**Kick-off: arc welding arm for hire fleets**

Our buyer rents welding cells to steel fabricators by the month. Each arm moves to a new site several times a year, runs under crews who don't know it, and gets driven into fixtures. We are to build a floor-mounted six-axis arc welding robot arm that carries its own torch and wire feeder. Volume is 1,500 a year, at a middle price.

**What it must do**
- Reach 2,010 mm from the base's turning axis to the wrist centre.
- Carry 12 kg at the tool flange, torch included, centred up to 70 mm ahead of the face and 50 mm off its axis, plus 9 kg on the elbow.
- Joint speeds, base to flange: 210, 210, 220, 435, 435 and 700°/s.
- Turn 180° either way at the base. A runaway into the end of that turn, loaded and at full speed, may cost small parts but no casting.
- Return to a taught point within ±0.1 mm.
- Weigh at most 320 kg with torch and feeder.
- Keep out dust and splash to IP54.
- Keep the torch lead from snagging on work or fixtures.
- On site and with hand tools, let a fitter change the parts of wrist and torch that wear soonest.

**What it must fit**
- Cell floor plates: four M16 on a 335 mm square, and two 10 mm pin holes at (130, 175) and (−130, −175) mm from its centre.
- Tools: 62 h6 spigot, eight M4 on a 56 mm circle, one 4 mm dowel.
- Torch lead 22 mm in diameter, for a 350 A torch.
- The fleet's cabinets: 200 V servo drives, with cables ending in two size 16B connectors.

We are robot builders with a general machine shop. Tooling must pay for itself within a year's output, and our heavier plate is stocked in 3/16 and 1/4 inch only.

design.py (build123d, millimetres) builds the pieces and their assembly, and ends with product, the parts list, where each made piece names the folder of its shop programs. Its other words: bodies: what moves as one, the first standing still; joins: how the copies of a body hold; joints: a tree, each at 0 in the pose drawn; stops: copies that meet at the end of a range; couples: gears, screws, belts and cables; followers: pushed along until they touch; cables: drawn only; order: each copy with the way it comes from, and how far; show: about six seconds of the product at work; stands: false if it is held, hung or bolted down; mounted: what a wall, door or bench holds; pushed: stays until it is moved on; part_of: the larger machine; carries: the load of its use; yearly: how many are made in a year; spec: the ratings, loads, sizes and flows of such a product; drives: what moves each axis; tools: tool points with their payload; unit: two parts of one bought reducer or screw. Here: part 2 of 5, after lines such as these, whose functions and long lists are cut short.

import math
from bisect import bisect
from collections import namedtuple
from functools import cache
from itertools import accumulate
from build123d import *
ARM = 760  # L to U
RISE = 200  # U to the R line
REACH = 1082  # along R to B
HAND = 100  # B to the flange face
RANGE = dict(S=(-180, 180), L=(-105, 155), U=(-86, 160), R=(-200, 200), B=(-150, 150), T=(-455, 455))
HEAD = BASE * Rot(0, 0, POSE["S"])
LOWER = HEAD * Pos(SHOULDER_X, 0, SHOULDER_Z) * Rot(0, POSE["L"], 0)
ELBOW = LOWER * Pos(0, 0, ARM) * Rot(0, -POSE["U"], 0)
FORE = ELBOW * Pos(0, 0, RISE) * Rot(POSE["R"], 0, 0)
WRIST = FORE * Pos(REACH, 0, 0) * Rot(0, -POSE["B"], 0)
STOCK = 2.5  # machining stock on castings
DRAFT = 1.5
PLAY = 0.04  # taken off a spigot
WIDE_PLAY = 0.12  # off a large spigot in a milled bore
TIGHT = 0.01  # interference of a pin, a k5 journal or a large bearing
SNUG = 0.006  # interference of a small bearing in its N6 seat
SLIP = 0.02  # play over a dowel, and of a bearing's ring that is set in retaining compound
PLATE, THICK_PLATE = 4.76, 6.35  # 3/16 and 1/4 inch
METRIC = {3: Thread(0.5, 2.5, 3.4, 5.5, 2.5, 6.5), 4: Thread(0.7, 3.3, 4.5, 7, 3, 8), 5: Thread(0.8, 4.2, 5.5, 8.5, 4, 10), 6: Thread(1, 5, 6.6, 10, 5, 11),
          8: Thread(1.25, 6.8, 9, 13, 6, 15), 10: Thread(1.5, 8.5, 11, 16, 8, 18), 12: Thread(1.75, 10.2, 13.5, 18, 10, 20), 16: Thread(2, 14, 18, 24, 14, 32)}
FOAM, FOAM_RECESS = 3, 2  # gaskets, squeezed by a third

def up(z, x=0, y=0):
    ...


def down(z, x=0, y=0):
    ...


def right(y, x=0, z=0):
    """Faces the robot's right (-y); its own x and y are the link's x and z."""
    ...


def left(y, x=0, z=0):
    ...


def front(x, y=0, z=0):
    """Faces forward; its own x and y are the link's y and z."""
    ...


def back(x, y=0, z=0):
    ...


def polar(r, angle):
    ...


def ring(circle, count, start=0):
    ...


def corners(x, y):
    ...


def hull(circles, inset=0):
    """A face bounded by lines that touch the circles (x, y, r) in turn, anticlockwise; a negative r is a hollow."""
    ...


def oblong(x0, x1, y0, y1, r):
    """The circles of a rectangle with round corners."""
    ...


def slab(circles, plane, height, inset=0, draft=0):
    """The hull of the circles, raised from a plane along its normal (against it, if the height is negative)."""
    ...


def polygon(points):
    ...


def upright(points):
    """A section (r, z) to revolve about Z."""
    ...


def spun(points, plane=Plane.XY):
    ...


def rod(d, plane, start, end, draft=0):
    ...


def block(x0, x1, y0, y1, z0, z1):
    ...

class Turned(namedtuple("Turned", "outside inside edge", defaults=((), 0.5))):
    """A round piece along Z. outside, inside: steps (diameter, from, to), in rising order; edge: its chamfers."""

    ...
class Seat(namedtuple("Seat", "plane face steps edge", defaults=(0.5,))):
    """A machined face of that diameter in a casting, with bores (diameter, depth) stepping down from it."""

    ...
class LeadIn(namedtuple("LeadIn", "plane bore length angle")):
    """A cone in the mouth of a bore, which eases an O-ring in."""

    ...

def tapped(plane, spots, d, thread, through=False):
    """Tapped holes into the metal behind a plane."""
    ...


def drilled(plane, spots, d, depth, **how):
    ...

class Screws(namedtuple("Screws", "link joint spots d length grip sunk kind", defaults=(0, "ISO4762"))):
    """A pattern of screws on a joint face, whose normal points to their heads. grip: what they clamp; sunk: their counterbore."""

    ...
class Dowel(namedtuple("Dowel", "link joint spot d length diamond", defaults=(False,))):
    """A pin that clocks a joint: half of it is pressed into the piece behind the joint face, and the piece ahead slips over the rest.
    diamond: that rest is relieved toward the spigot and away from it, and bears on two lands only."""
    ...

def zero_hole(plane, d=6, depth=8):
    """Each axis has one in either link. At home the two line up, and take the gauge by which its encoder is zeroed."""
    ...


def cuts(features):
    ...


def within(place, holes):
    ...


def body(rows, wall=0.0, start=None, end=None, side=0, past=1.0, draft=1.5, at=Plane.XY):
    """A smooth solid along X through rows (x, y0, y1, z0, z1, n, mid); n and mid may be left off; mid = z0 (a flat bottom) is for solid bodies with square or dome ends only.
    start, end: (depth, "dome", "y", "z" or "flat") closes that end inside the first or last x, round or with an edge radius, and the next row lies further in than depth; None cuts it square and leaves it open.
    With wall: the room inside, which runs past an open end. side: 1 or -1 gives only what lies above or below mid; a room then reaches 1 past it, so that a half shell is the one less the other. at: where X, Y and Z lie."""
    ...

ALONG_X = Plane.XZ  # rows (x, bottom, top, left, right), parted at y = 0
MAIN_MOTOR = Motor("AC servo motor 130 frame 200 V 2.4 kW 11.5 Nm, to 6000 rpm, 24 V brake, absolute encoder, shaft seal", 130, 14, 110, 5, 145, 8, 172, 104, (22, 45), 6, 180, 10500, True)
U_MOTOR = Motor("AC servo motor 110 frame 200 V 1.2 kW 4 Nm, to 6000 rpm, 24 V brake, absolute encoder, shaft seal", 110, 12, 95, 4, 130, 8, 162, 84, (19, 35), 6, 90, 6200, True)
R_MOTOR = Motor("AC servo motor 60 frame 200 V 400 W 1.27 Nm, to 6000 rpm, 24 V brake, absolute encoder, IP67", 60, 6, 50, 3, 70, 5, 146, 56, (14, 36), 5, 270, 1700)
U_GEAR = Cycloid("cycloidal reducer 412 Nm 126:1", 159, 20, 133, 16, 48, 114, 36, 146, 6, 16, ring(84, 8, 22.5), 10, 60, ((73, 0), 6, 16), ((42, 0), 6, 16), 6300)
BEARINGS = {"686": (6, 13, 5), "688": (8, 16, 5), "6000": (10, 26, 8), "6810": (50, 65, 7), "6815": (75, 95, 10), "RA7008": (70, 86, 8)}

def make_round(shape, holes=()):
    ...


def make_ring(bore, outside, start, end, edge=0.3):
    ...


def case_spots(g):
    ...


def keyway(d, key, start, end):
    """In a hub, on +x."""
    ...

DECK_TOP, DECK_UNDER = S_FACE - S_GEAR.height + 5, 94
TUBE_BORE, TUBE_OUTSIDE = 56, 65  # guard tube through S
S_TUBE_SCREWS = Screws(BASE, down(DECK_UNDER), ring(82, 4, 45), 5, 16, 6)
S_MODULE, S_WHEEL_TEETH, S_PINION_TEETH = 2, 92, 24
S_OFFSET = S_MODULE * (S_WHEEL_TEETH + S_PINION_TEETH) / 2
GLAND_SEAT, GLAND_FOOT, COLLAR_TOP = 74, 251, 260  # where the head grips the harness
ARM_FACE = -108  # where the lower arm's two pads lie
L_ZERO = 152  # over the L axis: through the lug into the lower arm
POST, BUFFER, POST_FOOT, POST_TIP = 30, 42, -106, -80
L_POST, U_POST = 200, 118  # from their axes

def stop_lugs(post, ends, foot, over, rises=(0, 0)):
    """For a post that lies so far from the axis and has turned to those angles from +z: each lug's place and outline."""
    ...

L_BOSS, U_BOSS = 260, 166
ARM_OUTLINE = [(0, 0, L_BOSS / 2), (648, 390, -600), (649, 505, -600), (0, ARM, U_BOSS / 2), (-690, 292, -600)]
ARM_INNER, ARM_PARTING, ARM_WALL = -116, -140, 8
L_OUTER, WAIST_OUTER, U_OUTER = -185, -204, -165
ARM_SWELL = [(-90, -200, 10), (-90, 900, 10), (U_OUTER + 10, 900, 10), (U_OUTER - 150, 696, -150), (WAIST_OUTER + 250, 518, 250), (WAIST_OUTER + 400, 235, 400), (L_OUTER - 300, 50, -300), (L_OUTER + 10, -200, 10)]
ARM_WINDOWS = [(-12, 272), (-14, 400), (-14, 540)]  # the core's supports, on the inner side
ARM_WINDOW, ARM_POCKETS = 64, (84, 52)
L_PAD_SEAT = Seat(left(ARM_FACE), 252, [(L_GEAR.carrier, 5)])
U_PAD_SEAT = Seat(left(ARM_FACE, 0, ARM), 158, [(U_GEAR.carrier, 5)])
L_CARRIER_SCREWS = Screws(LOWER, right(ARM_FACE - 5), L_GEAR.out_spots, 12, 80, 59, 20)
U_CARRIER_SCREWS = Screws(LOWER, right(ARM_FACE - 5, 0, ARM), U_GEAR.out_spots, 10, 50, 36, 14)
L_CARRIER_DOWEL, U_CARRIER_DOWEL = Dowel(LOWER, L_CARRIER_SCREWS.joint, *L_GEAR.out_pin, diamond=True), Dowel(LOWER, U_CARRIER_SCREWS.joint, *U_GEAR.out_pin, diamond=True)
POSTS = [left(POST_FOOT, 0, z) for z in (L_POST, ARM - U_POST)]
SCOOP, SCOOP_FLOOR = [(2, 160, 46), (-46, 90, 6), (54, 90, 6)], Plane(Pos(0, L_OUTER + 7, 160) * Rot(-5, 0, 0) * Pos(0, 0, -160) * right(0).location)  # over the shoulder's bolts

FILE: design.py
SCOOP_BOSSES = [(20, right(L_OUTER + 2, 12, 164), 8), (14, right(U_OUTER - 6, -22, 664), 6)]  # one in either scoop: diameter, top and height
ARM_PORTS = [(0, 0, L_OUTER), (0, ARM, U_OUTER + 3)]  # M8 grease outlets
CAP, CAP_SINK = 112, 3  # over the elbow's bolts
CAP_SCREWS = Screws(LOWER, right(U_OUTER + CAP_SINK, 0, ARM), [(0, -47), (0, 47)], 4, 8, 1.9, 0, "ISO7380")
BOSS_SCREW = Screws(LOWER, front(U_BOSS / 2 + 4, ARM_PARTING, ARM), [(0, 0)], 8, 12, 0)  # closes the thread for a lifting eye
WAIST_FACE = WAIST_OUTER - 4
WAIST_THICK = 1.9
WAIST_Z, WAIST_FRONT = 375, 61
WAIST_SCREWS = Screws(LOWER, right(WAIST_FACE, 0, WAIST_Z), [(-30, z) for z in (-62, 62)], 5, 10, WAIST_THICK, 0, "ISO7380")  # under the conduits
WAIST_RESTS = [right(WAIST_FACE, 22, WAIST_Z + z) for _, z in WAIST_SCREWS.spots]  # the guard rests on these
WAIST_FRONT_SCREWS = Screws(LOWER, front(WAIST_FRONT - WAIST_THICK, ARM_PARTING, WAIST_Z), [(0, z) for z in (-57, 57)], 6, 12, WAIST_THICK)
CLAMP_X, CLAMP_Z = -30, (246, 506)
CLAMP_SCREWS = Screws(LOWER, right(WAIST_FACE), [(CLAMP_X, CLAMP_Z[0] + 20), (CLAMP_X, CLAMP_Z[1] - 20)], 5, 12, 4, 0, "ISO7380")


def arm_side(inset, inner):
    """The arm's outline, drafted both ways from the parting, under its swelling outer face."""
    with BuildPart() as arm:
        add(slab(ARM_OUTLINE, right(ARM_PARTING), 80, inset, DRAFT))
        add(slab(ARM_OUTLINE, right(ARM_PARTING), ARM_PARTING - inner, inset, DRAFT))
        add(slab(ARM_SWELL, front(-200), 400, inset), mode=Mode.INTERSECT)
        crown = [e for e in arm.edges() if e.bounding_box().max.Y < ARM_PARTING - 5 and abs((e % 0.5).X) < 0.999 or e.bounding_box().max.Y < ARM_PARTING - 5 and e.geom_type != GeomType.LINE]
        fillet(crown, 17 - inset)
        fillet(arm.faces().sort_by(Axis.Y)[-1].edges(), 6)
    return arm.part


@cache
def arm_skin():
    with BuildPart() as skin:
        add(arm_side(0, ARM_INNER))
        for seat in (L_PAD_SEAT, U_PAD_SEAT):
            add(rod(seat.face - 8, seat.plane, -12, STOCK, 5))
        add(slab(SCOOP, SCOOP_FLOOR, 30, draft=-10), mode=Mode.SUBTRACT)
        add(slab([(-8, 640, 22), (10, 682, 6), (-26, 682, 6)], right(U_OUTER - 3), 30, draft=-10), mode=Mode.SUBTRACT)
        add([rod(d, top, 0, -height, -10) for d, top, height in SCOOP_BOSSES])
        add([rod(POST + 8, at, ARM_INNER - POST_FOOT - 1, POST_TIP - POST_FOOT, DRAFT) for at in POSTS])
        add([rod(18, WAIST_FRONT_SCREWS.joint.shift_origin(h.at), 0, -15) for h in WAIST_FRONT_SCREWS.tapped()])
        add(rod(26, BOSS_SCREW.joint, 0, -14, -10))
        add(rod(CAP + 2, CAP_SCREWS.joint, 0, 8, -10), mode=Mode.SUBTRACT)
        for screws in (WAIST_SCREWS, CLAMP_SCREWS):
            for spot in screws.spots:
                add(rod(16, screws.joint.shift_origin(screws.joint.from_local_coords(spot)), 0, -8, -10))
        add([rod(16, top, 0, -8, -10) for top in WAIST_RESTS])
    return skin.part


@cache
def arm_room():
    with BuildPart() as room:
        add(arm_side(ARM_WALL, ARM_INNER - ARM_WALL))
        add(rod(166, right(0), 0, 220), mode=Mode.SUBTRACT)
        add(rod(U_BOSS - 6, right(0, 0, ARM), 0, 220), mode=Mode.SUBTRACT)
        add(slab(SCOOP, SCOOP_FLOOR.offset(-ARM_WALL), 40, -ARM_WALL), mode=Mode.SUBTRACT)
        for low, high in ((L_ZERO, L_POST), (ARM - U_POST, ARM - 60)):  # a thicker wall under the posts
            add(slab([(0, low, 26), (0, high, 26)], right(ARM_INNER), 15), mode=Mode.SUBTRACT)
        add(slab([(-8, 640, 30), (20, 700, 6), (-36, 700, 6)], right(U_OUTER + ARM_WALL - 3), 40), mode=Mode.SUBTRACT)
        for z in (300, 460):  # ribs
            add(block(-100, 100, -220, -176, z - 3.5, z + 3.5), mode=Mode.SUBTRACT)
        for screws in (WAIST_SCREWS, CLAMP_SCREWS):
            for spot in screws.spots:
                add(rod(16, screws.joint.shift_origin(screws.joint.from_local_coords(spot)), 0, -19), mode=Mode.SUBTRACT)
        for x, z in ARM_WINDOWS:
            add(rod(ARM_WINDOW, left(ARM_INNER, x, z), -ARM_WALL - 2, 30))
    return room.part, rod(ARM_POCKETS[0], L_PAD_SEAT.plane, -64, 30), rod(ARM_POCKETS[1], U_PAD_SEAT.plane, -44, 30)


def arm_holes():
    return dict(shoulder=L_CARRIER_SCREWS.clear(), elbow=U_CARRIER_SCREWS.clear(), dowels=L_CARRIER_DOWEL.ahead() + U_CARRIER_DOWEL.ahead(),
                guard=WAIST_SCREWS.tapped() + WAIST_FRONT_SCREWS.tapped(21) + CLAMP_SCREWS.tapped() + CAP_SCREWS.tapped() + BOSS_SCREW.tapped(),
                zero=zero_hole(left(ARM_INNER, 0, L_ZERO)) + zero_hole(back(-U_BOSS / 2, ARM_PARTING, ARM)),
                ports=[h for x, z, y in ARM_PORTS for h in tapped(right(y, x, z), [(0, 0)], 8, 15, True)])


def make_lower_arm():
    with BuildPart() as arm:
        add(arm_skin())
        add(arm_room(), mode=Mode.SUBTRACT)
        add(cuts([L_PAD_SEAT, U_PAD_SEAT]), mode=Mode.SUBTRACT)
        r, tip = POST / 2, POST_TIP - POST_FOOT
        add([spun([(r, 0), (r + 6, 0), (r + 6, tip + 1), (r - 2, tip + 1), (r, tip - 1)], at) for at in POSTS], mode=Mode.SUBTRACT)
        for holes in arm_holes().values():
            add(cuts(holes), mode=Mode.SUBTRACT)
    return arm.part


def make_buffer():
    return make_ring(POST - 1, BUFFER, 0, POST_TIP - POST_FOOT - 2, 1)


# ---------------------------------------------------------------- elbow
U_FACE = ARM_FACE - 5 + U_GEAR.height
U_RING, U_RING_RIGHT, STRUT_LEFT, STRUT_RIGHT = 184, -105, 42, -60
U_MOTOR_FACE = left(-25)
U_MOTOR_TURN = 40  # its flat side lies along the strut
STRUT = [(0, 0, U_RING / 2 - 3), (260, 128, 27)]
STRUT_WALL = 10
STRUT_WINDOW, STRUT_WINDOW_AT = 36, left(STRUT_LEFT, 124, 56)  # the core's support
CASE_REAR, CASE_FRONT = 196, 295  # the belt case and barrel round R
CASE = [(CASE_REAR - 10, 117, 309, -82, 165, (4.4, 2.4), 0), (222, 118, 307, -82, 158, (4.2, 2.3), 0), (250, 119, 297, -81, 132, (3.1, 2.15), 0), (275, 120, 285, -80, 97, (2.3, 2), 0),
        (290, 121, 280, -79, 81, (2, 2), 0), (CASE_FRONT + 10, 121, 279, -79, 79, (2, 2), 0)]
R_WALL = (240, 250)  # carries the R reducer
BELT_PITCH = 5  # HTD 5M, 9 wide
R_PULLEY_TEETH, R_MOTOR_TEETH, R_BELT = 56, 35, 450


def belt_span(length, teeth_a, teeth_b):
    """Distance between two pulleys under a belt of that length."""
    free = length - BELT_PITCH * (teeth_a + teeth_b) / 2
    return (free + math.sqrt(free ** 2 - 2 * (BELT_PITCH * (teeth_a - teeth_b) / math.pi) ** 2)) / 4


R_MOTOR_ANGLE = 158
R_MOTOR_SPOT = polar(belt_span(R_BELT, R_PULLEY_TEETH, R_MOTOR_TEETH), R_MOTOR_ANGLE)
R_REAR = back(CASE_REAR, 0, RISE)
R_PLATE_AT = Plane((CASE_REAR, R_MOTOR_SPOT[0], RISE + R_MOTOR_SPOT[1]), (0, 0, 1), (-1, 0, 0))
FEEDER_PAD = up(106)
REAR_FOOT = 136  # the rear face is milled above this; below it the strut's back rises into the case on a fillet
HOOD_SPACE = [(CASE_REAR - 12, REAR_FOOT - 2, 12), (CASE_REAR - 2, 320, 2), (-28, 320, 2), (-28, FEEDER_PAD.origin.Z + 2, 2), (60, FEEDER_PAD.origin.Z + 40, 40)]
ZERO_PAD = oblong(250, 292, 270, 291, 5)

U_CASE_SEAT = Seat(right(U_RING_RIGHT), 192, [(U_GEAR.flange + 5, U_FACE - U_RING_RIGHT), (U_GEAR.spigot, U_FACE - U_RING_RIGHT + U_GEAR.deep + 2)])
U_MOTOR_SEAT = Seat(U_MOTOR_FACE, 150, [(U_MOTOR.spigot, 23)])
R_FRONT_SEAT = Seat(front(CASE_FRONT, 0, RISE), 170, [(145, CASE_FRONT - 266), (116, CASE_FRONT - R_WALL[1]), (84, CASE_FRONT - R_WALL[0])])
# The belt case is shut: the roll tube's flange with an O-ring closes one bore, and the motor's plate on a foam ring the other. The belt is laid in and plucked through the first
R_REAR_SEAT, R_MOTOR_SEAT = Seat(R_REAR, 130, [(109, 11)]), Seat(R_PLATE_AT, 90, [(76, FOAM_RECESS), (62, 11)])
R_TUBE_LEAD = LeadIn(R_REAR, R_REAR_SEAT.steps[0][0], 1.5, 30)
U_CASE_SCREWS = Screws(ELBOW, right(U_FACE), case_spots(U_GEAR), 6, 35, U_GEAR.thick)  # class 12.9
U_MOTOR_SCREWS = Screws(ELBOW, U_MOTOR_FACE, ring(U_MOTOR.circle, 4, 45 - U_MOTOR_TURN), 8, 25, U_MOTOR.flange)
R_CASE_SCREWS = Screws(ELBOW, back(R_WALL[1], 0, RISE), ring(99, 8, 22.5), 5, 20, R_WALL[1] - R_WALL[0])
U_CASE_DOWEL, R_CASE_DOWEL = Dowel(ELBOW, U_CASE_SCREWS.joint, *U_GEAR.pin, diamond=True), Dowel(ELBOW, R_CASE_SCREWS.joint, (49.5, 0), 4, 10, diamond=True)
R_TUBE_SCREWS = Screws(ELBOW, R_REAR, ring(119, 3, 240 - R_MOTOR_ANGLE), 4, 12, 5)
R_PLATE_SCREWS = Screws(ELBOW, R_PLATE_AT, [(-42, -14), (42, 14), (-22, -42)], 5, 16, THICK_PLATE)
R_MOTOR_SCREWS = Screws(ELBOW, R_PLATE_AT.offset(THICK_PLATE), ring(R_MOTOR.circle, 4, 45), 5, 12, R_MOTOR.flange)
HOOD_REAR, HOOD_LUG = 112, 12  # the boss of its outer top screw stands out behind
HOOD_SCREWS = Screws(ELBOW, R_REAR, [(-56, 46), (58, 92), (132, 83), (97, -56)], 5, 20, 12, CASE_REAR - HOOD_REAR + HOOD_LUG - 11)
HOOD_BLOCK_SCREWS = Screws(ELBOW, R_REAR, [(-11, 92), (22, 92)], 4, 12, 5)
HATCH, HATCH_WINDOW = oblong(-42, 48, 31, 94, 18), oblong(-36, 42, 43, 82, 14)  # behind the wrist motors' plugs
HATCH_SCREWS = Screws(ELBOW, back(HOOD_REAR, 0, RISE), [(-26, 37), (32, 37), (3, 88)], 4, 8, 1.9, 0, "ISO7380")
BRACKET_SCREWS = Screws(ELBOW, FEEDER_PAD, [(x, y) for x in (-4, 44) for y in (-32, 26)], 6, 16, THICK_PLATE, 0, "ISO7380")
U_PLUG = Screws(ELBOW, Plane(Pos(0, -46, 0) * Rot(0, -112.5, 0) * up(U_RING / 2).location), [(0, 0)], 8, 8, -1.5, 0, "ISO4026")  # grease inlet, behind the reducer
CASE_PLUGS = [Plane(at, z_dir=way) for at, way in (((247, -123, 267), (8, -5, 3.5)), ((249, -132, 191), (8, -6, 0)))]  # M8, in the holes that vent the belt case's core
STRUT_BOSS, STRUT_BOSS_HEIGHT = right(STRUT_RIGHT, 143, 55), 3
# Two bosses carry the belt case into the strut's sides: each one's axis and its outline (radius, height)
CASE_BOSSES = [(right(0, 214, 122), [(31, 0), (29, 66), (23, 79), (11, 87), (0, 88)]), (left(0, 208, 124), [(40, 0), (39, 40), (28, 53), (14, 60), (0, 61)])]


def roof(x, way, rise=STOCK):
    """All beyond a face across X, whose stock is drafted from the parting at y = 0."""
    lean = 200 * math.tan(math.radians(1.2))
    section = [(x + way * (rise - lean + 2), 200), (x + way * (rise + 2), 0), (x + way * (rise - lean + 2), -200), (x + way * 60, -200), (x + way * 60, 200)]
    return Solid.extrude(up(-200) * polygon(section), (0, 0, 600))


def strut(inset):
    with BuildPart() as part:
        add(slab(STRUT, right(0), -STRUT_RIGHT - inset, inset, DRAFT))
        add(slab(STRUT, right(0), inset - STRUT_LEFT, inset, DRAFT))
        sides = part.faces().sort_by(Axis.Y)
        fillet(sides[0].edges(), 24 - inset)
        fillet(part.faces().sort_by(Axis.Y)[-1].edges(), 12 - inset)
    return part.part


def u_lugs():
    return [turn * slab(outline, right(0), -U_RING_RIGHT - 2, -2.4, DRAFT) for turn, outline in stop_lugs(U_POST, [end - 180 for end in RANGE["U"]], 26, 4)]


@cache
def elbow_skin():
    with BuildPart() as skin:
        add(body(CASE, at=ALONG_X))
        add([roof(CASE_FRONT, 1), block(CASE_REAR - 20, CASE_REAR + 1, -200, -70, 100, REAR_FOOT)], mode=Mode.SUBTRACT)
        add(strut(0))
        r = U_RING / 2
        add(spun([(0, -STRUT_LEFT), (r - 4, -STRUT_LEFT), (r - 1, 3 - STRUT_LEFT), (r, 0), (r - 2, STOCK - U_RING_RIGHT), (0, STOCK - U_RING_RIGHT)], right(0)))
        pad = oblong(-18, 60, 60, FEEDER_PAD.origin.Z + 8, 5)
        add([slab(pad, right(0), 44, draft=1), slab(pad, right(0), -38, draft=1)])
        lug = [(160, 8, 8), (228, 60, 8), (214, 78, 8), (146, 26, 8)]  # for the transport bracket
        add([slab(lug, right(0), 12, draft=DRAFT), slab(lug, right(0), -STRUT_LEFT - 4, draft=DRAFT)])
        add([slab(ZERO_PAD, right(0), 24, draft=DRAFT), slab(ZERO_PAD, right(0), -14, draft=DRAFT)])
        add([spun([(0, 0), *outline], at) for at, outline in CASE_BOSSES])
        add([*u_lugs(), rod(20, STRUT_BOSS, -2, STRUT_BOSS_HEIGHT, 30)])
        floor = U_MOTOR_FACE.origin.Y + STOCK
        add(rod(152, left(floor), 0, 90, -DRAFT), mode=Mode.SUBTRACT)
    return skin.part


@cache
def elbow_room():
    """Belt case, hollow strut and grease chamber."""
    with BuildPart() as room:
        add(body(CASE, 7, at=ALONG_X))
        add(block(CASE_REAR + 10, R_WALL[0], -200, 200, 0, 400) + block(R_WALL[0], 262, -200, -40, 0, 400), mode=Mode.INTERSECT)
        add(spun([(0, R_WALL[0]), (68, R_WALL[0]), (70, 254), (84, 262), (0, 262)], front(0, 0, RISE)), mode=Mode.SUBTRACT)
        add(R_FRONT_SEAT.cored(20))
        add([R_REAR_SEAT.cored(20), R_MOTOR_SEAT._replace(steps=R_MOTOR_SEAT.steps[1:]).cored(20)])
        with BuildPart(mode=Mode.PRIVATE) as hollow:
            add(strut(STRUT_WALL))
            add(rod(12, STRUT_BOSS.offset(-STRUT_WALL), -1, STRUT_BOSS_HEIGHT, 30))  # the bosses are cored to the strut's wall
            for at, outline in CASE_BOSSES:
                r, height = outline[1][0] - STRUT_WALL, outline[-1][1] - STRUT_WALL
                add(spun([(0, 0), (r, 0), (r, height - 12), (r - 10, height - 3), (0, height)], at))
            add(rod(U_RING - 4, left(0), -100, 100), mode=Mode.SUBTRACT)
            add([block(-20, 70, -100, 100, 84, 120), block(170, CASE_FRONT, -100, 100, 112, 200), slab(HOOD_SPACE, right(100), 200, -STRUT_WALL)], mode=Mode.SUBTRACT)
        add(hollow.part)
        add(rod(STRUT_WINDOW, STRUT_WINDOW_AT, -STRUT_WALL - 2, 20))
        with BuildPart(mode=Mode.PRIVATE) as space:  # of hood and feeder
            add(slab(HOOD_SPACE, right(95), 270))
            add([block(CASE_REAR - STOCK, CASE_FRONT, -200, 200, REAR_FOOT, 330), u_lugs()[1].split(right(-50))], mode=Mode.SUBTRACT)
        add(space.part)
        add(U_CASE_SEAT.cored(20))
        add(U_MOTOR_SEAT.cored(20))
    return room.part


def elbow_holes():
    return dict(u_case=U_CASE_SCREWS.tapped() + U_CASE_DOWEL.behind(), u_motor=U_MOTOR_SCREWS.tapped(), r_case=R_CASE_SCREWS.clear(), r_dowel=R_CASE_DOWEL.ahead(11), bracket=BRACKET_SCREWS.tapped(),
                zero=zero_hole(back(-U_RING / 2, -58)) + zero_hole(up(ZERO_PAD[0][1] + ZERO_PAD[0][2], 280)),
                rear=R_TUBE_SCREWS.tapped(11) + R_PLATE_SCREWS.tapped(11) + HOOD_SCREWS.tapped(11) + HOOD_BLOCK_SCREWS.tapped(11),
                plugs=[h._replace(depth=34) for h in U_PLUG.tapped()] + [h for at in CASE_PLUGS for h in tapped(at.offset(1), [(0, 0)], 8, 12, True)])


ELBOW_SEATS = [U_CASE_SEAT, U_MOTOR_SEAT, R_FRONT_SEAT, R_REAR_SEAT, R_TUBE_LEAD, R_MOTOR_SEAT]


def make_elbow():
    with BuildPart() as elbow:
        add(elbow_skin())
        add(elbow_room(), mode=Mode.SUBTRACT)
        add(block(CASE_REAR - 8, CASE_REAR, -200, 200, REAR_FOOT - 1, 330), mode=Mode.SUBTRACT)
        add(block(CASE_FRONT, CASE_FRONT + 8, -200, 200, 100, 320), mode=Mode.SUBTRACT)
        for seat in ELBOW_SEATS:
            add(seat.cut(), mode=Mode.SUBTRACT)
        for holes in elbow_holes().values():
            add(cuts(holes), mode=Mode.SUBTRACT)
    return elbow.part


# The hood is a guard over sealed plugs and a sealed motor, and drains at its foot; the two conduits enter by its spout.
HOOD = [(HOOD_REAR, 124, 305.5, -76, 173, (4.4, 2.4), 0), (140, 121, 306.5, -78.5, 177, (4.4, 2.4), 0), (170, 119, 307.8, -80.5, 173, (4.4, 2.4), 0), (CASE_REAR, 117, 309, -82, 163, (4.4, 2.4), 0)]
HOOD_WALL = 5
SPOUT_AT = Plane((112, -148, 141), (0, 1, 0), (-math.cos(math.radians(42)), 0, -math.sin(math.radians(42))))
GUIDE, GUIDE_WALL, WRIST_LEAD = 32, 2, 5  # a plastic tube along R parts the torch cable from the wrist's leads
# For the guide tube, and for three leads and the gas hose; the U motor's power plug, 35 over its corners, passes the second before its split insert goes in
HOOD_HOLES = [(GUIDE + 6, back(HOOD_REAR, 0, RISE)), (42, back(HOOD_REAR, -22, 156))]
HOOD_LEADS = {"U power": (8, (0, -9)), "U encoder": (6, (-9, 0)), "gas": (6, (9, 0)), "feeder": (5, (0, 9))}
SPOUT, SPOUT_LIP = [(0, 22, 23), (0, -22, 23)], 8  # the gland snaps behind the lip round its mouth


@cache
def hood_skin():
    with BuildPart() as skin:
        add(body(HOOD, start=(8, "flat"), at=ALONG_X))
        add(slab(SPOUT, SPOUT_AT, -60, draft=-2))
        with BuildPart(mode=Mode.PRIVATE) as lug:
            add(rod(23, Plane(R_REAR.location * Pos(*HOOD_SCREWS.spots[2], CASE_REAR - HOOD_REAR)), -HOOD_WALL, HOOD_LUG, 3))
            fillet(lug.faces().sort_by(Axis.X)[0].edges(), 2)
        add(lug.part)
    return skin.part


@cache
def hood_room():
    with BuildPart() as room:
        add(body(HOOD, HOOD_WALL, start=(8, "flat"), at=ALONG_X))
        for (x, y), angle in zip(HOOD_SCREWS.spots, (180, 90, 45, -80)):  # bosses that grow from the wall
            add(slab([(x, y, 8), (*tuple(Vector(x, y) + polar(30, angle))[:2], 11)], R_REAR.offset(-10), 100), mode=Mode.SUBTRACT)
        add(slab(SPOUT, SPOUT_AT, -14, draft=-2), mode=Mode.SUBTRACT)
        add([slab(SPOUT, SPOUT_AT.offset(1), -2 * HOOD_WALL, SPOUT_LIP), slab(SPOUT, SPOUT_AT.offset(-HOOD_WALL), -50, HOOD_WALL, -2)])
        add([rod(d, at, -10, 10) for d, at in HOOD_HOLES])
        add(slab(oblong(-50, 34, -34, 34, 12), R_PLATE_AT.offset(70), 30))
        add(slab(HATCH_WINDOW, HATCH_SCREWS.joint.offset(10), -20))
        add(slab(oblong(146, CASE_REAR + 20, -86, 62, 16), up(110), REAR_FOOT - 108))  # over the strut's back
    return room.part


def make_hood():
    with BuildPart() as hood:
        add(hood_skin())
        add(hood_room(), mode=Mode.SUBTRACT)
        add(cuts(HOOD_SCREWS.clear() + HATCH_SCREWS.tapped(HOOD_WALL + 1)), mode=Mode.SUBTRACT)
    return hood.part


def hood_hatch():
    with BuildSketch() as hatch:
        add(hull(HATCH))
        with Locations(*HATCH_SCREWS.spots):
            Circle(METRIC[4].clear / 2, mode=Mode.SUBTRACT)
    return hatch.face(), HATCH_SCREWS.grip


def make_hood_hatch():
    return make_plate(*hood_hatch())


# ---------------------------------------------------------------- forearm
NECK_REAR, NECK_FRONT = CASE_FRONT + 1, 700
R_OUTPUT = 300  # the R reducer's output face
NECK = [(312, -73, 75, -50, 50, 2.2, 0), (345, -70, 73, -48, 48, 2.4, 0), (420, -54, 71, -47, 47, 2.9, 0), (520, -51, 69, -47, 47, 3.1, 0), (640, -53, 67, -47, 47, 2.9, 0), (690, -62, 66, -48, 48, 2.4, 0)]
NECK_WALL = 7
NECK_RING, NECK_FLANGE, NECK_PILOT = 156, 140, 96
NECK_ANGLES = (-32, 0, 32, 148, 180, 212)
NECK_REAR_SEAT = Seat(back(NECK_REAR), 166, [(142, R_OUTPUT - NECK_REAR)])
NECK_FRONT_SEAT = Seat(front(NECK_FRONT), 150, [(NECK_PILOT, 5)])
NECK_REAR_SCREWS = Screws(FORE, front(R_OUTPUT), [polar(64, a) for a in NECK_ANGLES], 6, 25, 14)
NECK_FRONT_SCREWS = Screws(FORE, back(NECK_FRONT), [polar(62, a) for a in NECK_ANGLES], 6, 25, 11)
NECK_REAR_DOWEL, NECK_FRONT_DOWEL = Dowel(FORE, NECK_REAR_SCREWS.joint, (0, -64), 6, 16, diamond=True), Dowel(FORE, NECK_FRONT_SCREWS.joint, (0, -58), 6, 16)
NECK_RIBS = [(320, 64, 4), (320, -64, 4), (420, -42, 4), (420, 42, 4)]  # blend the neck into its ring, above and below


@cache
def forearm_skin():
    with BuildPart() as skin:
        add(body(NECK, at=ALONG_X))
        a, b = NECK_RING / 2, NECK_FLANGE / 2
        add(spun([(0, NECK_REAR - 8), (a, NECK_REAR - 8), (a, 318), (a - 2, 322), (a - 8, 325), (44, 334), (0, 334)], front(0)))
        add(spun([(0, 668), (42, 668), (b - 8, 682), (b - 2, 685), (b, 689), (b, NECK_FRONT + 8), (0, NECK_FRONT + 8)], front(0)))
        add([slab(NECK_RIBS, right(0), side, draft=DRAFT) for side in (20, -20)])
        add([roof(NECK_REAR, -1, 1), roof(NECK_FRONT, 1, 1)], mode=Mode.SUBTRACT)
    return skin.part


@cache
def forearm_room():
    with BuildPart() as room:
        add(body(NECK, NECK_WALL, at=ALONG_X))
        add(block(318, 680, -99, 99, -99, 99), mode=Mode.INTERSECT)
        add(rod(72, front(0), NECK_REAR - 30, 330))
        add(rod(76, front(0), 670, NECK_FRONT + 30))
    return room.part


def neck_pockets(side):
    """For the heads of the bolts on one side: outline and floor."""
    pockets = []
    for screws, way in ((NECK_REAR_SCREWS, 1), (NECK_FRONT_SCREWS, -1)):
        seat = screws.joint.origin.X + way * screws.grip
        for y, z in screws.spots[:3]:
            floor = round(y - 5.5, 1)
            pockets.append((oblong(*sorted((seat, seat + way * 28)), z - 10, z + 10, 5), left(floor) if side > 0 else right(-floor)))
    return pockets


def forearm_holes():
    return dict(bolts=NECK_REAR_SCREWS.clear() + NECK_FRONT_SCREWS.clear(), dowels=NECK_REAR_DOWEL.ahead() + NECK_FRONT_DOWEL.ahead(), zero=zero_hole(up(NECK_RING / 2, 309)))


def make_forearm():
    with BuildPart() as forearm:
        add(forearm_skin())
        add(forearm_room(), mode=Mode.SUBTRACT)
        split(bisect_by=front(NECK_REAR))
        split(bisect_by=back(NECK_FRONT))
        add(cuts([NECK_REAR_SEAT, NECK_FRONT_SEAT]), mode=Mode.SUBTRACT)
        add([slab(outline, plane, 40) for side in (1, -1) for outline, plane in neck_pockets(side)], mode=Mode.SUBTRACT)
        for holes in forearm_holes().values():
            add(cuts(holes), mode=Mode.SUBTRACT)
    return forearm.part


# ---------------------------------------------------------------- fork and its covers
B_COVER, B_SIDE, B_INNER = -85, -70, -60  # the right prong: cover, joint face, inner face
B_PAD = B_INNER + 1  # the milled face that carries the B reducer
T_COVER, T_SIDE, T_INNER = 95, 77, 66  # the left prong
TIP = 57
COVER = [(REACH, 0, TIP), (800, -816, 900), (740, 58, 26), (740, 9, 26), (890, -397, -380)]
FORK = [(REACH, 0, TIP + 2), (800, -816, 902), (736, 58, 28), (728, -12, 20), (890, -397, -378)]
COVER_WALL, RIM_STOCK = 3.5, 2
GASKET, GASKET_FITTED = 1, 0.8
RELIEF, RELIEF_WALL = 34, 2.3  # milled into a cover over each pulley's hub
CHIN = [(NECK_FRONT - 8, -68, 68, -68, 68, 2, 0), (712, -74, 66, -68, 68, 2.1, 0), (728, -74, 60, -67, 67, 2.3, 0), (752, -50, 50, -65, 65, 2.8, 0), (785, -32, 40, -62, 62, 3.5, 0), (830, -28, 30, -52, 52, 3, 0),
        (885, -27, 27, -36, 36, 2.2, 0)]
CHAMBER = (724, 866, -54, 61, 76)  # of the wrist motors: rear, front, right, left, top
TUNNEL = 34  # for the torch cable
GUIDE_SEAT = Seat(back(NECK_FRONT - 4), 50, [(40, 20)])  # for the bush in which the guide tube ends
SLOT_ROOT = 878
SMALL_TEETH, T_PULLEY_TEETH, B_BELT, T_BELT = 15, 50, 715, 700
WRIST_MOTOR_Z, PLATE_SINK = 50, 6
B_MOTOR_X = REACH - math.sqrt(belt_span(B_BELT, SMALL_TEETH, SMALL_TEETH) ** 2 - WRIST_MOTOR_Z ** 2)
T_MOTOR_X = REACH - math.sqrt(belt_span(T_BELT, SMALL_TEETH, T_PULLEY_TEETH) ** 2 - WRIST_MOTOR_Z ** 2)
B_PLATE_AT, T_PLATE_AT = right(B_SIDE + PLATE_SINK, B_MOTOR_X, WRIST_MOTOR_Z), left(T_SIDE - PLATE_SINK, T_MOTOR_X, WRIST_MOTOR_Z)
MOTOR_PLATE = oblong(-36, 36, -29, 23, 6)
PLATE_POCKET = oblong(-39, 39, -30, 24, 7)
MOTOR_WINDOW = oblong(-23, 23, -27.5, 21, 2)
# Opposite each motor, under the cover, a window lets a hand at its plugs
HAND_WINDOWS = [(oblong(810, 850, 4, 44, 8), right(B_SIDE), 1), (oblong(736, 776, 4, 44, 8), right(T_SIDE), -1)]
CHIN_BOSS = oblong(721, 741, -73, -58, 4)
B_BELT_ANGLE = math.degrees(math.atan2(WRIST_MOTOR_Z, B_MOTOR_X - REACH))
COVER_SPOTS = [(726, 0), (722, 64), (900, 70), (900, -9), (1020, 55), (1020, -32), (REACH + 49, 0)]
WIRE_HOLES, WIRE_HOLE, WIRE_SPREAD = [(-28, 16), (28, 16)], 14, 3.1  # two leads in each

B_SEAT = Seat(right(B_SIDE, REACH), 80, [(70, 3.5), (40, B_PAD - B_SIDE)])
B_PAD_SEAT = Seat(left(B_PAD, REACH), 74, [(40, 1)])
T_SEAT = Seat(left(T_SIDE, REACH), 72, [(BEARINGS["6810"][1] + SLIP, T_SIDE - T_INNER)])  # no shoulder: the bearing slides to where the reducer puts the wrist, and retaining compound sets it there
B_COVER_SCREWS = Screws(FORE, right(B_SIDE), COVER_SPOTS, 4, 16, 10, 5)
T_COVER_SCREWS = Screws(FORE, left(T_SIDE), [(x, -z) for x, z in COVER_SPOTS], 4, 20, 13, 5)
B_PLATE_SCREWS = Screws(FORE, B_PLATE_AT, [(-29, -18), (29, 14)], 4, 12, PLATE, 0, "ISO7380")
T_PLATE_SCREWS = Screws(FORE, T_PLATE_AT, [(-29, -14), (29, 18)], 4, 12, PLATE, 0, "ISO7380")
B_CASE_SCREWS = Screws(FORE, right(B_PAD, REACH), ring(58, 6, B_BELT_ANGLE), 4, 20, B_PAD - B_SIDE)


@cache
def fork_skin():
    with BuildPart() as skin:
        add(slab(FORK, right(0), STOCK - B_SIDE, draft=1))
        add(slab(FORK, right(0), -STOCK - T_SIDE, draft=1))
        add(body(CHIN, end=(12, "dome"), at=ALONG_X))
        add([slab(CHIN_BOSS, right(0), side, draft=DRAFT) for side in (19, -6)])
        add(roof(NECK_FRONT - 4, -1, 1), mode=Mode.SUBTRACT)
    return skin.part


def fork_slot():
    """Between the prongs: round at its root, widening to the wrist."""
    return [(SLOT_ROOT + 42, 3, 42), (980, B_INNER + 40, 40), (1200, B_INNER + 10, 10), (1200, T_INNER - 10, 10), (980, T_INNER - 40, 40)]


@cache
def fork_room():
    rear, fore, right_wall, left_wall, top = CHAMBER
    with BuildPart() as room:
        add(slab(oblong(rear, fore, -11, top, 10), right(left_wall), left_wall - right_wall))
        add(rod(TUNNEL + 10, front(0), rear - 1, fore + 1), mode=Mode.SUBTRACT)
        add(slab(MOTOR_WINDOW, B_PLATE_AT.offset(30), -45))
        add(slab(MOTOR_WINDOW, right(T_SIDE + 24, T_MOTOR_X, WRIST_MOTOR_Z), 45))
        add(spun([(0, NECK_FRONT - 30), (TUNNEL / 2, NECK_FRONT - 30), (TUNNEL / 2, fore), (TUNNEL / 2 + 4, SLOT_ROOT + 12), (0, SLOT_ROOT + 12)], front(0)))
        add(slab(fork_slot(), up(-100), 200))
        add(rod(B_PAD_SEAT.face - 4, B_PAD_SEAT.plane, -2, STOCK), mode=Mode.SUBTRACT)
        add([slab(outline, at.offset(way * 24), -way * 45) for outline, at, way in HAND_WINDOWS])
    return room.part


def fork_holes():
    return dict(neck=NECK_FRONT_SCREWS.tapped() + NECK_FRONT_DOWEL.behind(), wires=drilled(back(NECK_FRONT - 4), WIRE_HOLES, WIRE_HOLE, CHAMBER[0] - NECK_FRONT + 5),
                zero=zero_hole(up(TIP + 2, REACH, (T_SIDE + T_INNER) / 2), 4, 9),
                right=B_COVER_SCREWS.tapped() + B_PLATE_SCREWS.tapped(11) + B_CASE_SCREWS.clear(), left=T_COVER_SCREWS.tapped() + T_PLATE_SCREWS.tapped(11))

def make_fork():
    with BuildPart() as fork:
        add(fork_skin())
        add(fork_room(), mode=Mode.SUBTRACT)
        split(bisect_by=left(B_SIDE))
        split(bisect_by=right(T_SIDE))
        pilot = (NECK_PILOT - WIDE_PLAY) / 2
        add(spun([(0, 20), (99, 20), (99, 0), (pilot, 0), (pilot, 3.5), (pilot - 0.5, 4), (0, 4)], back(NECK_FRONT)), mode=Mode.SUBTRACT)
        for seat in (B_SEAT, B_PAD_SEAT, T_SEAT, GUIDE_SEAT):
            add(seat.cut(), mode=Mode.SUBTRACT)
        for x, plane in ((B_MOTOR_X, right(B_SIDE, B_MOTOR_X, WRIST_MOTOR_Z)), (T_MOTOR_X, right(T_SIDE - PLATE_SINK, T_MOTOR_X, WRIST_MOTOR_Z))):
            add(slab(PLATE_POCKET, plane, -PLATE_SINK), mode=Mode.SUBTRACT)
        for holes in fork_holes().values():
            add(cuts(holes), mode=Mode.SUBTRACT)
    return fork.part


def cover_casting(outer, face):
    """A side cover between those two y, with stock on its rim: its skin and its room."""
    way = 1 if outer < 0 else -1
    rim, depth = right(face + way * RIM_STOCK), way * (abs(outer - face) + RIM_STOCK)
    crown = lambda part: part.faces().sort_by(Axis.Y)[0 if way > 0 else -1].edges()
    with BuildPart() as skin:
        add(slab(COVER, rim, depth, draft=3))
        fillet(crown(skin), 6)
    edge = hull(COVER).outer_wire()
    with BuildPart() as room:
        add(slab(COVER, rim, depth - way * COVER_WALL, COVER_WALL + 0.5, 3))
        fillet(crown(room), 3)
        for x, z in COVER_SPOTS:  # bosses that grow from the wall
            foot = edge.closest_points(Vertex(x, z, 0))[0]
            add(slab([(x, z, 5), (foot.X, foot.Y, 7)], rim, depth, draft=-3), mode=Mode.SUBTRACT)
    return skin.part, room.part


B_RELIEFS, T_RELIEFS = [(REACH, 0), (B_MOTOR_X, WRIST_MOTOR_Z)], [(REACH, 0), (T_MOTOR_X, WRIST_MOTOR_Z)]


def make_cover(outer, screws, reliefs):
    rim = screws.joint.offset(GASKET_FITTED)
    skin, room = cover_casting(outer, rim.origin.Y)
    with BuildPart() as cover:
        add(skin)
        add(room, mode=Mode.SUBTRACT)
        split(bisect_by=rim)
        add([rod(RELIEF, rim.shift_origin((x, rim.origin.Y, z)), 0, abs(outer - rim.origin.Y) - RELIEF_WALL) for x, z in reliefs], mode=Mode.SUBTRACT)
        add(cuts(screws.clear()), mode=Mode.SUBTRACT)
    return cover.part


def make_right_cover():
    return make_cover(B_COVER, B_COVER_SCREWS, B_RELIEFS)


def make_left_cover():
    return make_cover(T_COVER, T_COVER_SCREWS, T_RELIEFS)


def cover_gasket():
    """Under the rim and round each screw."""
    edge = hull(COVER).outer_wire()
    with BuildSketch() as opening:
        add(hull(COVER, COVER_WALL + 0.5))
        for x, z in COVER_SPOTS:
            foot = edge.closest_points(Vertex(x, z, 0))[0]
            add(hull([(x, z, 5.5), (foot.X, foot.Y, 7.5)]), mode=Mode.SUBTRACT)
    with BuildSketch() as gasket:
        add(hull(COVER, 0.1))
        add(opening.sketch, mode=Mode.SUBTRACT)
        with Locations(*COVER_SPOTS):
            Circle(METRIC[4].clear / 2, mode=Mode.SUBTRACT)
    return gasket.face(), GASKET


def make_cover_gasket():
    return make_plate(*cover_gasket())


def make_guide_bush():
    seat, length = GUIDE_SEAT.steps[0]
    return make_ring(GUIDE + 0.3, seat + PLAY, -length, 0, 1)


def make_wire_seal():
    """Split, so that it closes round two leads."""
    return make_round(Turned([(WIRE_HOLE + 1.4, 0, 12)]), drilled(up(12), [(-WIRE_SPREAD, 0), (WIRE_SPREAD, 0)], WRIST_LEAD, 12))


# ---------------------------------------------------------------- wrist
WRIST_BORE = 50
WRIST_FRONT, NOSE_FRONT = 72, HAND - 6
WRIST_SECTION = oblong(B_INNER + 2, T_INNER - 2, -56, 56, 20)
CHEEK_GAP, CHEEK_ROOT = (-27, 26), 46
B_OUTPUT = -39  # the B reducer's output face
T_MODULE, T_RING_TEETH, T_PINION_TEETH, T_SHIFT = 1, 74, 14, 0.3
T_OFFSET = T_MODULE * (T_RING_TEETH + T_PINION_TEETH) / 2
TRUNNION_FOOT, TRUNNION_SHIM = 62.5, 0.46  # the shim is picked to set the bevel pinion
PAD_STOCK = 4
WRIST_PAD = oblong(50, T_INNER - 2 + PAD_STOCK, -31, 31, 3)  # for the trunnion's seat
# The T shaft runs in an eccentric sleeve with two ears. Turning it takes the play out of the spur pair; shims under the ears take it out of the bevel pair
SLEEVE, ECCENTRIC, SLEEVE_FOOT, SLEEVE_SHIM, EAR = 32, 0.4, 53, 0.5, 4
T_SLEEVE_AT = front(0, T_OFFSET, ECCENTRIC)
EARS, EAR_POCKET = oblong(-9.5, 9.5, -27, 27, 5), oblong(-14.5, 14.5, -28.5, 28.5, 6.5)

# The flange's bearing sits in a steel carrier, which is piloted in the housing. A presser ring nips the outer ring, and a nut clamps the inner one
# Carrier and presser are notched over the sleeve's screws, so that the play of the spur pair is set and locked with the flange in place; the nose then goes on as a cover.
CARRIER, CARRIER_REAR, CARRIER_BORE, NIP, PRESSER, NOTCH = 100, WRIST_FRONT - 2.5, 80, 0.2, 3.04, 7
RACE_REAR = CARRIER_REAR + 3
RACE_FRONT = RACE_REAR + BEARINGS["RA7008"][2]
CARRIER_RING = Turned([(CARRIER - PLAY, CARRIER_REAR, RACE_FRONT - NIP)], [(CARRIER_BORE, CARRIER_REAR, RACE_REAR), (BEARINGS["RA7008"][1] - TIGHT, RACE_REAR, RACE_FRONT - NIP)], 0.3)
CARRIER_CIRCLE, CARRIER_ANGLES, PRESSER_ANGLES = 93, (45, 105, 165, 195, 255, 315), (15, 75, 135, 225, 285, 345)
CARRIER_SCREWS = Screws(WRIST, front(CARRIER_REAR), [polar(CARRIER_CIRCLE / 2, a) for a in CARRIER_ANGLES], 3, 20, RACE_FRONT + PRESSER - CARRIER_REAR, 0, "ISO7380")
PRESSER_SCREWS = Screws(WRIST, front(RACE_FRONT - NIP), [polar(CARRIER_CIRCLE / 2, a) for a in PRESSER_ANGLES], 3, 10, NIP + PRESSER, 0, "ISO7380")
# A lip seal in the back of the flange runs on a hardened track, and keeps the gears' grease from the torch cable's bore
GEAR_FLOOR, TRACK, TRACK_SPIGOT, TRACK_DEPTH, TRACK_LENGTH = 57, 55, 53, 8, 7.5
BORE_SEAL, FLANGE_SEAL = (TRACK, 63, 5), (65, 80, 7)  # shaft, seat, width

WRIST_FRONT_SEAT = Seat(front(WRIST_FRONT), 170, [(CARRIER, WRIST_FRONT - CARRIER_REAR), (79, WRIST_FRONT - GEAR_FLOOR), (TRACK_SPIGOT, WRIST_FRONT - GEAR_FLOOR + TRACK_DEPTH + 0.5),
                                                  (WRIST_BORE, WRIST_FRONT - CHEEK_ROOT + 12)], 0.3)
WRIST_B_SEAT = Seat(right(B_INNER + 2), 96, [(90, B_OUTPUT - B_INNER - 2), (68, B_OUTPUT - B_INNER), (13 - SNUG, B_OUTPUT - B_INNER + 5), (10, B_OUTPUT - B_INNER + 6.5)], 0.3)
WRIST_T_SEAT = Seat(left(TRUNNION_FOOT - TRUNNION_SHIM), 54, [(30, 3), (22, 14)], 0.3)
B_OUTPUT_SCREWS = Screws(WRIST, right(B_OUTPUT), ring(80, 8, 22.5), 3, 20, 14)
B_OUTPUT_DOWEL = Dowel(WRIST, B_OUTPUT_SCREWS.joint, (40, 0), 3, 8)
TRUNNION_CIRCLE, TRUNNION_ANGLES = 39, (75, 180, 285)  # the two front screws stand wide of the sleeve's bore
TRUNNION_SCREWS = Screws(WRIST, WRIST_T_SEAT.plane, [polar(TRUNNION_CIRCLE / 2, a) for a in TRUNNION_ANGLES], 4, 20, 12, 4.5)
SLEEVE_SCREWS = Screws(WRIST, T_SLEEVE_AT.offset(SLEEVE_FOOT - SLEEVE_SHIM), ring(44, 2, 90), 4, 12, SLEEVE_SHIM + EAR)
NOSE_SCREWS = Screws(WRIST, front(WRIST_FRONT), [(x + 3, y) for x, y in corners(47, 42)], 5, 25, 16, NOSE_FRONT - WRIST_FRONT - 16)
NOSE_DOWEL = Dowel(WRIST, NOSE_SCREWS.joint, (-30, 47), 4, 10)  # its hole in the nose is also T's zero hole
# Grease goes in over the bevel gears, through the sleeve's open bearings, and out under the flange's gear
T_INLET, T_OUTLET = (Screws(WRIST, at, [(0, 0)], 6, 6, -1, 0, "ISO4026") for at in (up(52.5, 8, 40), down(-56, 63.5, -20)))


@cache
def wrist_skin():
    with BuildPart() as skin:
        add(slab(WRIST_SECTION, front(WRIST_FRONT + STOCK), -130, draft=1.2))
        add(slab(WRIST_PAD, front(WRIST_FRONT + STOCK), -106, draft=1.2))
        add(slab([(0, 0, 51), (80, -52, 6), (80, 52, 6)], right(100), 200), mode=Mode.INTERSECT)
        low, high = CHEEK_GAP
        add(slab([(CHEEK_ROOT - 10, low + 11.5, 10), (CHEEK_ROOT - 10, high - 11.5, 10), (-70, high - 1, 1), (-70, low + 1, 1)], up(-80), 160), mode=Mode.SUBTRACT)
    return skin.part


def wrist_holes():
    return dict(output=B_OUTPUT_SCREWS.tapped() + B_OUTPUT_DOWEL.behind(), trunnion=TRUNNION_SCREWS.tapped(), sleeve=SLEEVE_SCREWS.tapped(),
                nose=NOSE_SCREWS.tapped() + NOSE_DOWEL.behind() + CARRIER_SCREWS.tapped(), zero=zero_hole(up(52, 0, 50), 4, 9),
                grease=[h._replace(depth=depth) for plug, depth in ((T_INLET, 38), (T_OUTLET, 23.5)) for h in plug.tapped()])


def make_wrist_housing():
    with BuildPart() as wrist:
        add(wrist_skin())
        add(cuts([WRIST_FRONT_SEAT, WRIST_B_SEAT, WRIST_T_SEAT]), mode=Mode.SUBTRACT)
        split(bisect_by=right(T_INNER - 2))
        add(rod(SLEEVE, T_SLEEVE_AT, 2, WRIST_FRONT), mode=Mode.SUBTRACT)
        add(slab(EAR_POCKET, SLEEVE_SCREWS.joint, WRIST_FRONT), mode=Mode.SUBTRACT)
        for holes in wrist_holes().values():
            add(cuts(holes), mode=Mode.SUBTRACT)
    return wrist.part


NOSE_EDGE = 2
NOSE_LENGTH = NOSE_FRONT - WRIST_FRONT
NOSE_SEAT = Seat(back(WRIST_FRONT), 170, [(CARRIER, NOSE_LENGTH - FLANGE_SEAL[2] - 1), (FLANGE_SEAL[1] - 4, NOSE_LENGTH - FLANGE_SEAL[2]), (FLANGE_SEAL[1], NOSE_LENGTH)])


def nose_dowel_holes():
    return NOSE_DOWEL.ahead(NOSE_LENGTH + 1)


def make_wrist_nose():
    with BuildPart() as nose:
        add(slab(WRIST_SECTION, front(WRIST_FRONT), NOSE_LENGTH))
        chamfer(nose.faces().sort_by(Axis.X)[-1].edges(), NOSE_EDGE)
        add(NOSE_SEAT.cut(), mode=Mode.SUBTRACT)
        add(cuts(NOSE_SCREWS.clear() + nose_dowel_holes()), mode=Mode.SUBTRACT)
    return nose.part


def notches():
    """Over each of the sleeve's screws, and open to the outside."""
    overs = [Vector(T_OFFSET, ECCENTRIC) + spot for spot in SLEEVE_SCREWS.spots]
    return [[(at.X, at.Y, NOTCH / 2) for at in (over, over * 1.2)] for over in overs]


def carrier_holes():
    length = RACE_FRONT - NIP - CARRIER_REAR
    return within(front(0).location, CARRIER_SCREWS._replace(grip=length).clear() + PRESSER_SCREWS.tapped(length))


def make_bearing_carrier():
    with BuildPart() as carrier:
        add(make_round(CARRIER_RING, carrier_holes()))
        add([slab(notch, up(CARRIER_REAR), RACE_FRONT - CARRIER_REAR) for notch in notches()], mode=Mode.SUBTRACT)
    return carrier.part


def presser_ring():
    with BuildSketch() as presser:
        Circle(CARRIER / 2 - 0.25)
        Circle(CARRIER_BORE / 2, mode=Mode.SUBTRACT)
        add([hull(notch) for notch in notches()], mode=Mode.SUBTRACT)
    return presser.face(), PRESSER, drilled(up(PRESSER), CARRIER_SCREWS.spots + PRESSER_SCREWS.spots, METRIC[3].clear, PRESSER + 0.5)


def make_presser_ring():
    return make_plate(*presser_ring())


TRACK_END, TRACK_LEAD = GEAR_FLOOR + TRACK_LENGTH, (1.8, 0.6)  # the cone that opens the lip: length and depth
SEAL_TRACK = Turned([(TRACK_SPIGOT - PLAY, GEAR_FLOOR - TRACK_DEPTH, GEAR_FLOOR), (TRACK, GEAR_FLOOR, TRACK_END)], [(WRIST_BORE, GEAR_FLOOR - TRACK_DEPTH, TRACK_END)], 0.3)


def track_nose():
    length, depth = TRACK_LEAD
    return [(TRACK / 2, TRACK_END - length), (TRACK / 2 - depth, TRACK_END)]


def make_seal_track():
    with BuildPart() as track:
        revolve(SEAL_TRACK.section(), Axis.Z)
        revolve(upright([*track_nose(), (TRACK / 2, TRACK_END)]), Axis.Z, mode=Mode.SUBTRACT)
    return track.part


# ---------------------------------------------------------------- gears, pulleys and belts
# Off each tooth, of the module. T's spur pair is set to 0.04 at assembly, of which the run-out of its hardened teeth takes 0.01; with the bevel pair that leaves 5 minutes of arc at the flange.
S_BACKLASH, T_BACKLASH, BEVEL_BACKLASH = 0.025, 0.02, 0.01


def flank_angle(r, module, teeth, shift, backlash):
    """Half a tooth's width at radius r, in degrees; 20 degree involute."""
    pressure, involute = math.radians(20), lambda a: math.tan(a) - a
    base = module * teeth / 2 * math.cos(pressure)
    half = (math.pi / 2 + 2 * shift * math.tan(pressure) - backlash) / teeth
    return math.degrees(half + involute(pressure) - involute(math.acos(base / max(r, base))))


def toothed(module, teeth, shift, backlash):
    """The section of a spur gear, with a tooth on +x."""
    pitch = module * teeth / 2
    root, tip = pitch - (1.25 - shift) * module, pitch + (1 + shift) * module
    start = max(root + 0.25 * module, pitch * math.cos(math.radians(20)))
    flank = [(r, flank_angle(r, module, teeth, shift, backlash)) for r in (start, (start + tip) / 2, tip)]
    foot = (root, flank[0][1] + math.degrees(0.15 * module / root))
    edges = []
    for k in range(teeth):
        at = lambda r, angle: polar(r, 360 * k / teeth + angle)
        rise, fall = [at(r, -a) for r, a in (foot, *flank)], [at(r, a) for r, a in (foot, *flank)][::-1]
        edges += [Edge.make_line(*rise[:2]), Edge.make_three_point_arc(*rise[1:]), Edge.make_line(rise[3], fall[0]), Edge.make_three_point_arc(*fall[:3]), Edge.make_line(*fall[2:]),
                  Edge.make_line(fall[3], at(root, 360 / teeth - foot[1]))]
    return Face(Wire(edges))


def make_gear(blank, module, teeth, shift, backlash, start, end, features=()):
    with BuildPart() as gear:
        revolve(blank.section(), Axis.Z)
        rim = Face(Wire.make_circle(module * teeth), [toothed(module, teeth, shift, backlash).outer_wire()])
        extrude(up(start) * rim, amount=end - start, dir=(0, 0, 1), mode=Mode.SUBTRACT)
        if features:
            add(features, mode=Mode.SUBTRACT)
    return gear.part


def tips(module, teeth, shift=0):
    return module * (teeth + 2 + 2 * shift)


def set_hole(r, z, d, depth):
    """Tapped toward the axis from +x."""
    return tapped(front(r, 0, z), [(0, 0)], d, depth, True)


def cross_hole(across, z, d):
    return drilled(front(across / 2, 0, z), [(0, 0)], d - TIGHT, across, ream=True)


BELT_WIDTH, BELT_BACK, TOOTHED_WIDTH = 9, 1.7, 9.4
GROOVE, GROOVE_DEPTH, PULLEY_FLANGE = 3.2, 2.2, 1.6
BONDED = 0.03  # play of a pulley's bore


def pulley_tips(teeth):
    return round(teeth * BELT_PITCH / math.pi - 1.14, 2)


def pulley_blank(teeth, inside, hub=(), boss=()):
    """Teeth from z = 0, and one flange under them; a belt's two pulleys have it on opposite sides."""
    return Turned([*hub, (round(pulley_tips(teeth) + 4), -PULLEY_FLANGE, 0), (pulley_tips(teeth), 0, TOOTHED_WIDTH), *boss], inside, 0.3)


def make_pulley(teeth, blank, holes, key=0):
    """A keyed pulley is set on its shaft in retaining compound, and a set screw locks the key."""
    with BuildPart() as pulley:
        revolve(blank.section(), Axis.Z)
        with BuildSketch():
            with PolarLocations(pulley_tips(teeth) / 2 - GROOVE_DEPTH + 3, teeth):
                SlotOverall(6, GROOVE)
        extrude(amount=TOOTHED_WIDTH, mode=Mode.SUBTRACT)
        if key:
            bore, *length = blank.inside[-1]
            add(keyway(bore, key, *length), mode=Mode.SUBTRACT)
        add(cuts(holes), mode=Mode.SUBTRACT)
    return pulley.part


def make_belt(teeth_a, teeth_b, spot):
    """From a pulley at the origin to one at that spot; its teeth are left off."""
    wheels = [(0, 0, pulley_tips(teeth_a) / 2 + 0.03), (*spot, pulley_tips(teeth_b) / 2 + 0.03)]
    with BuildPart() as belt:
        extrude(up(0.2) * (hull(wheels, -BELT_BACK) - hull(wheels)), amount=BELT_WIDTH, dir=(0, 0, 1))
    return belt.part


# ---------------------------------------------------------------- S drive; z is the height above the floor
S_WHEEL_Z, S_WHEEL_WIDTH = 206, 18
S_WHEEL = Turned([(tips(S_MODULE, S_WHEEL_TEETH), S_WHEEL_Z, S_WHEEL_Z + S_WHEEL_WIDTH)], [(82, S_WHEEL_Z, S_WHEEL_Z + 10), (160, S_WHEEL_Z + 10, S_WHEEL_Z + S_WHEEL_WIDTH)])
S_WHEEL_SCREWS = Screws(HEAD, up(S_WHEEL_Z), ring(100, 6), 6, 20, 10)
S_PINION = Turned([(tips(S_MODULE, S_PINION_TEETH), 0, 20), (40, 20, 35)], [(MAIN_MOTOR.shaft[0], 0, 35)])
S_PINION_SET = set_hole(20, 26, 6, 8)
S_PINION_AT = up(S_WHEEL_Z - 1, 0, S_OFFSET).location * Rot(0, 0, 180 / S_PINION_TEETH)
TUBE_FOOT, TUBE_TOP = DECK_UNDER - S_TUBE_SCREWS.grip, GLAND_FOOT - 2.5
S_TUBE = Turned([(102, TUBE_FOOT, DECK_UNDER), (TUBE_OUTSIDE - PLAY, DECK_UNDER, TUBE_TOP)], [(TUBE_BORE, TUBE_FOOT, TUBE_TOP)], 1)
TUBE_GROOVE = (62, 103, 105.65)  # O-ring 62 x 2
TUBE_CABLES = {"welding": (19, (11, 10)), "L power": (14, (11, -13)), "S power": (14, (-8, 16)), "arm power": (13, (-16, 1)), "signal": (13, (-11, -14)), "gas": (8, (-2, -1))}
GLAND_TOP = COLLAR_TOP + 2
GLAND_SCREWS = Screws(HEAD, up(COLLAR_TOP), ring(83, 3, 15), 4, 10, GLAND_TOP - COLLAR_TOP, 0, "ISO7380")


def make_s_wheel():
    return make_gear(S_WHEEL, S_MODULE, S_WHEEL_TEETH, 0, S_BACKLASH, S_WHEEL_Z, S_WHEEL_Z + S_WHEEL_WIDTH, cuts(S_WHEEL_SCREWS.clear()))
